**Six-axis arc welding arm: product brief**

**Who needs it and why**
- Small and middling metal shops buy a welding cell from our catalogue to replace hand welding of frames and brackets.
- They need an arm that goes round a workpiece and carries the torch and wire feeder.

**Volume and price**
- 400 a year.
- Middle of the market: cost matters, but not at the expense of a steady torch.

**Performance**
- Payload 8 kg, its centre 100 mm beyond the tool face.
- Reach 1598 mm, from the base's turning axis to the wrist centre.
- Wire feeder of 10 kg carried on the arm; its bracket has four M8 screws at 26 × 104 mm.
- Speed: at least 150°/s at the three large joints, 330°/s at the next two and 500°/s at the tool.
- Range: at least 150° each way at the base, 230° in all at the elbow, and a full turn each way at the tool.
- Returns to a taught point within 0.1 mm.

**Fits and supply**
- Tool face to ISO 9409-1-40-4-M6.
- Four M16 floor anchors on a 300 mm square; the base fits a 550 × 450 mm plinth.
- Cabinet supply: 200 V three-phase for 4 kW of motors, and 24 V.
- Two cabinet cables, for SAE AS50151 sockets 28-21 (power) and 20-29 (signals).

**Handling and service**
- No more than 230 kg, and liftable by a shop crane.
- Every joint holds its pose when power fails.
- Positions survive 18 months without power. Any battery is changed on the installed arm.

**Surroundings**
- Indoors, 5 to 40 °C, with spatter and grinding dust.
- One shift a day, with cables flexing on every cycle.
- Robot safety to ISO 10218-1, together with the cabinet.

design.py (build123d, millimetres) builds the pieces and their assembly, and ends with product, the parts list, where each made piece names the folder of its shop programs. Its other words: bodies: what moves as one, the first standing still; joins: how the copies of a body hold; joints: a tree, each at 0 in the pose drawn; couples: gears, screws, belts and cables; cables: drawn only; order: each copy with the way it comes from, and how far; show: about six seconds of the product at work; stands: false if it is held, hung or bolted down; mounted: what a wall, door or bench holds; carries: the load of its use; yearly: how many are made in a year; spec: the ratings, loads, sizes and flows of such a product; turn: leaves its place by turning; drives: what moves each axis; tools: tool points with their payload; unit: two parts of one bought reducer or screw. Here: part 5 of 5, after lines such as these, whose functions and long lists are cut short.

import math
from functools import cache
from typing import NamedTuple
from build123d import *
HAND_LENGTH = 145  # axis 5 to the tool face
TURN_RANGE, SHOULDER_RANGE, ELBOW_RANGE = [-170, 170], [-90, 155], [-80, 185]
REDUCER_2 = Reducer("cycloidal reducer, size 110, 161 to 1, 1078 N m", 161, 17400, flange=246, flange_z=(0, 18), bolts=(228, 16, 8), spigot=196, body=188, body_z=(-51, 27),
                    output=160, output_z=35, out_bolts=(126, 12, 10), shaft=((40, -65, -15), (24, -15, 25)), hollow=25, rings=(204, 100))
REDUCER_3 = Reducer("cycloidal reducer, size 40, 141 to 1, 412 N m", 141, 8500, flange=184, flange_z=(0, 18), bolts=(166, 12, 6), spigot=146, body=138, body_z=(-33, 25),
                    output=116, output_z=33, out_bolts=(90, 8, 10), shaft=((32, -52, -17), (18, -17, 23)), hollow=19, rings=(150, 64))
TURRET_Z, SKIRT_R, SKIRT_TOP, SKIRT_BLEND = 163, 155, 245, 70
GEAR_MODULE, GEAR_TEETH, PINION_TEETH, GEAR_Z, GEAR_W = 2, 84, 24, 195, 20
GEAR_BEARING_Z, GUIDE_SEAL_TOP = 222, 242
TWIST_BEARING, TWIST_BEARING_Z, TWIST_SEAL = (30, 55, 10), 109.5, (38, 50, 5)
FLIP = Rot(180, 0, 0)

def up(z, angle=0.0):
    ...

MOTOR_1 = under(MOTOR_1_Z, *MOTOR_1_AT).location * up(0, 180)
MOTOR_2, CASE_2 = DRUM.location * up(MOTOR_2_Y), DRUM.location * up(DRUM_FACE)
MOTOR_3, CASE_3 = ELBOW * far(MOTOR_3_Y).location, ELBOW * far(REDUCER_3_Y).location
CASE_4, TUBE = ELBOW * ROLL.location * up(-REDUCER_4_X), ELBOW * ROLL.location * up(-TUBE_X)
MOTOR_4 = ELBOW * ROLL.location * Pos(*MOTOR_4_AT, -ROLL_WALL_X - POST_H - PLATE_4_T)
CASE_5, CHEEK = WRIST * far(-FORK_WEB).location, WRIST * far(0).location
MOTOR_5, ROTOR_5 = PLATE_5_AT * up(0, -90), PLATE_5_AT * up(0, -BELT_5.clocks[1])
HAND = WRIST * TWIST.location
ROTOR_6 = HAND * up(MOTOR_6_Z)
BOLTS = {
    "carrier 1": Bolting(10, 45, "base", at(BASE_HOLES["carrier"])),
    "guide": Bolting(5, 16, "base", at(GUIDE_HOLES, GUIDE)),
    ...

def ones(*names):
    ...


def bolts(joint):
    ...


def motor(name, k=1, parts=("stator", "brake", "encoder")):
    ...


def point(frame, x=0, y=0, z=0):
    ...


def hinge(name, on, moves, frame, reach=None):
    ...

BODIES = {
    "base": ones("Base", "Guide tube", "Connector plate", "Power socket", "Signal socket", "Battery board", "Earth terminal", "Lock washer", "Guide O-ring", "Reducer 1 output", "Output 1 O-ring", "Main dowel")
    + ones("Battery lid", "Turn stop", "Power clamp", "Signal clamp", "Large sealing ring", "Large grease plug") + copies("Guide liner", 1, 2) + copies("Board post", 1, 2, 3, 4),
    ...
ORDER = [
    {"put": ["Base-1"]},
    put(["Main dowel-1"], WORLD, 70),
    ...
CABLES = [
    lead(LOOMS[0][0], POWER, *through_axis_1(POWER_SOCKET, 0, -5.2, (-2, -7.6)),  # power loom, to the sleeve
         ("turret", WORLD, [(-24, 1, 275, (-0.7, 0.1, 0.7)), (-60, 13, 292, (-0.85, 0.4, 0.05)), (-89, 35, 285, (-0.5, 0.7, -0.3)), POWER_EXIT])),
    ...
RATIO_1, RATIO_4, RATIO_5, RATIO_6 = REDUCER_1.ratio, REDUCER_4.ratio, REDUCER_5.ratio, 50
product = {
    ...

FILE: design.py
    "bodies": {body: names + [copy for joint, b in BOLTS.items() if b.body == body for copy in bolts(joint)] for body, names in BODIES.items()},
    # Caps and covers close on flange sealant, which is not drawn
    "joins": [
        # Seals are 0.2 tight, and are drawn at their nominal sizes
        *[[f"{a}-1", f"{b}-1", "press"] for a, b in (
            ("Guide seal", "Turret"), ("Shoulder seal", "Turret"), ("Elbow seal", "Elbow housing"), ("Roll seal", "Elbow housing"), ("Twist seal", "Presser ring"),
            ("Gear bearing inner ring", "Centre gear"), ("Bend bearing inner ring", "Trunnion"), ("Twist bearing inner ring", "Tool flange"), ("Lead tube", "Roll shaft"),
            ("Main dowel", "Base"), ("Forearm dowel", "Roll shaft"), ("Stop pin", "Turret"), ("Guide liner", "Guide tube"), ("Roll liner", "Lead tube"))],
        # Outer rings find their place along the axis in a removable retaining compound.
        *[[f"{a} bearing outer ring-1", f"{b}-1", "glue"] for a, b in (("Gear", "Turret"), ("Bend", "Bearing cap"))],
        ["Main dowel-2", "Upper arm-1", "press"], ["Main dowel-3", "Upper arm-1", "press"], ["Forearm dowel-2", "Wrist fork-1", "press"],
        ["Guide liner-2", "Guide tube-1", "press"], ["Roll liner-2", "Roll shaft-1", "press"],
    ],
    "joints": [
        hinge("turn", "base", "turret", up(TURRET_Z), TURN_RANGE),
        hinge("shoulder", "turret", "upper arm", CASE_2 * FLIP, SHOULDER_RANGE),
        hinge("elbow", "upper arm", "elbow", CASE_3, ELBOW_RANGE),
        hinge("roll", "elbow", "forearm", CASE_4, [-190, 190]),
        hinge("bend", "forearm", "hand", CHEEK, [-130, 110]),
        hinge("twist", "hand", "flange", HAND * up(TWIST_BEARING_Z), [-400, 400]),
        hinge("centre gear", "turret", "centre gear", up(GEAR_BEARING_Z)),
        hinge("rotor 1", "turret", "rotor 1", MOTOR_1 * FLIP),
        hinge("rotor 2", "turret", "rotor 2", MOTOR_2 * FLIP),
        hinge("rotor 3", "elbow", "rotor 3", MOTOR_3),
        hinge("input 4", "elbow", "input 4", CASE_4),
        hinge("rotor 4", "elbow", "rotor 4", MOTOR_4),
        hinge("input 5", "forearm", "input 5", CASE_5),
        hinge("rotor 5", "forearm", "rotor 5", MOTOR_5 * FLIP),
        hinge("rotor 6", "hand", "rotor 6", ROTOR_6),
    ],
    "couples": [
        {"follows": "centre gear", "drive": "turn", "ratio": -RATIO_1, "between": ones("Reducer 1 input", "Reducer 1 output"), "unit": True},
        {"follows": "rotor 1", "drive": "centre gear", "ratio": -GEAR_TEETH / PINION_TEETH, "between": ones("Pinion", "Centre gear")},
        {"follows": "rotor 2", "drive": "shoulder", "ratio": REDUCER_2.ratio, "between": ones("Reducer 2 input", "Reducer 2 output"), "unit": True},
        {"follows": "rotor 3", "drive": "elbow", "ratio": -REDUCER_3.ratio, "between": ones("Reducer 3 input", "Reducer 3 output"), "unit": True},
        {"follows": "input 4", "drive": "roll", "ratio": -RATIO_4, "between": ones("Reducer 4 input", "Reducer 4 output"), "unit": True},
        {"follows": "rotor 4", "drive": "input 4", "between": ones("Roll motor pulley", "Roll pulley"), "belt": "Roll belt-1"},
        {"follows": "input 5", "drive": "bend", "ratio": -RATIO_5, "between": ones("Reducer 5 input", "Reducer 5 output"), "unit": True},
        {"follows": "rotor 5", "drive": "input 5", "between": ones("Bend motor pulley", "Bend pulley"), "belt": "Bend belt-1"},
        {"follows": "rotor 6", "drive": "twist", "ratio": -RATIO_6, "between": ones("Wave generator", "Flexspline"), "unit": True},
    ],
    # Each rating is the lesser of the reducer's and of motor x ratio x efficiency (0.8 cycloidal, 0.7 strain wave).
    # The roll axis is held to its rating by its amplifier; much of its motor's torque goes to turn the seals of the hollow reducer.
    # The bend axis needs 22 N m to hold the hand and 8 kg whose centre lies 100 mm beyond the tool face.
    "drives": [
        {"joint": joint, "by": motor(name, k, ("stator", "rotor")), "rated": rated, "peak": peak, "speed": speed, "brake": True}
        for joint, name, k, rated, peak, speed in (
            ("turn", "Main", 1, 490, 1225, 170), ("shoulder", "Main", 2, 795, 2390, 170), ("elbow", "Elbow", 1, 270, 810, 175),
            ("roll", "Roll", 1, 33, 98, 370), ("bend", "Bend", 1, 28, 57, 375), ("twist", "Wrist", 1, 11, 33, 600))
    ],
    "tools": [{"on": "Tool flange-1", "at": point(HAND, z=HAND_LENGTH), "payload_kg": 8}],
    "carries": [{"on": ["Tool flange-1"], "newtons": 80}, {"on": ["Elbow housing-1"], "newtons": 100}],  # torch, wire feeder
    "cables": CABLES,
    "order": ORDER,
    "show": [
        {"light": True, "seconds": 0.3},
        {"move": {"turn": 45, "shoulder": 20, "elbow": -15, "roll": 25, "bend": -50, "twist": -120}, "seconds": 1.2},
        {"move": {"turn": 30, "shoulder": 42, "elbow": 2, "roll": 20, "bend": -45, "twist": -200}, "seconds": 0.7},
        {"move": {"turn": 0, "shoulder": 28, "elbow": -18, "roll": 0, "bend": -40, "twist": -170}, "seconds": 1.1, "steady": True},
        {"move": {"turn": -30, "shoulder": 42, "elbow": 2, "roll": -20, "bend": -45, "twist": -140}, "seconds": 1.1, "steady": True},
        {"move": {"turn": -35, "shoulder": 30, "elbow": -5, "roll": -70, "bend": -65, "twist": 220}, "seconds": 1},
        {"move": {"turn": 0, "shoulder": 0, "elbow": 0, "roll": 0, "bend": 0, "twist": 0}, "seconds": 1.1},
    ],
    "stands": False,
    "mounted": ["Base-1"],
    "spec": {"grams": 203000, "volts": 200, "watts": 4000, "mates": [["Base-1", "holes 300"], ["Tool flange-1", "PCD 40"]]},
}
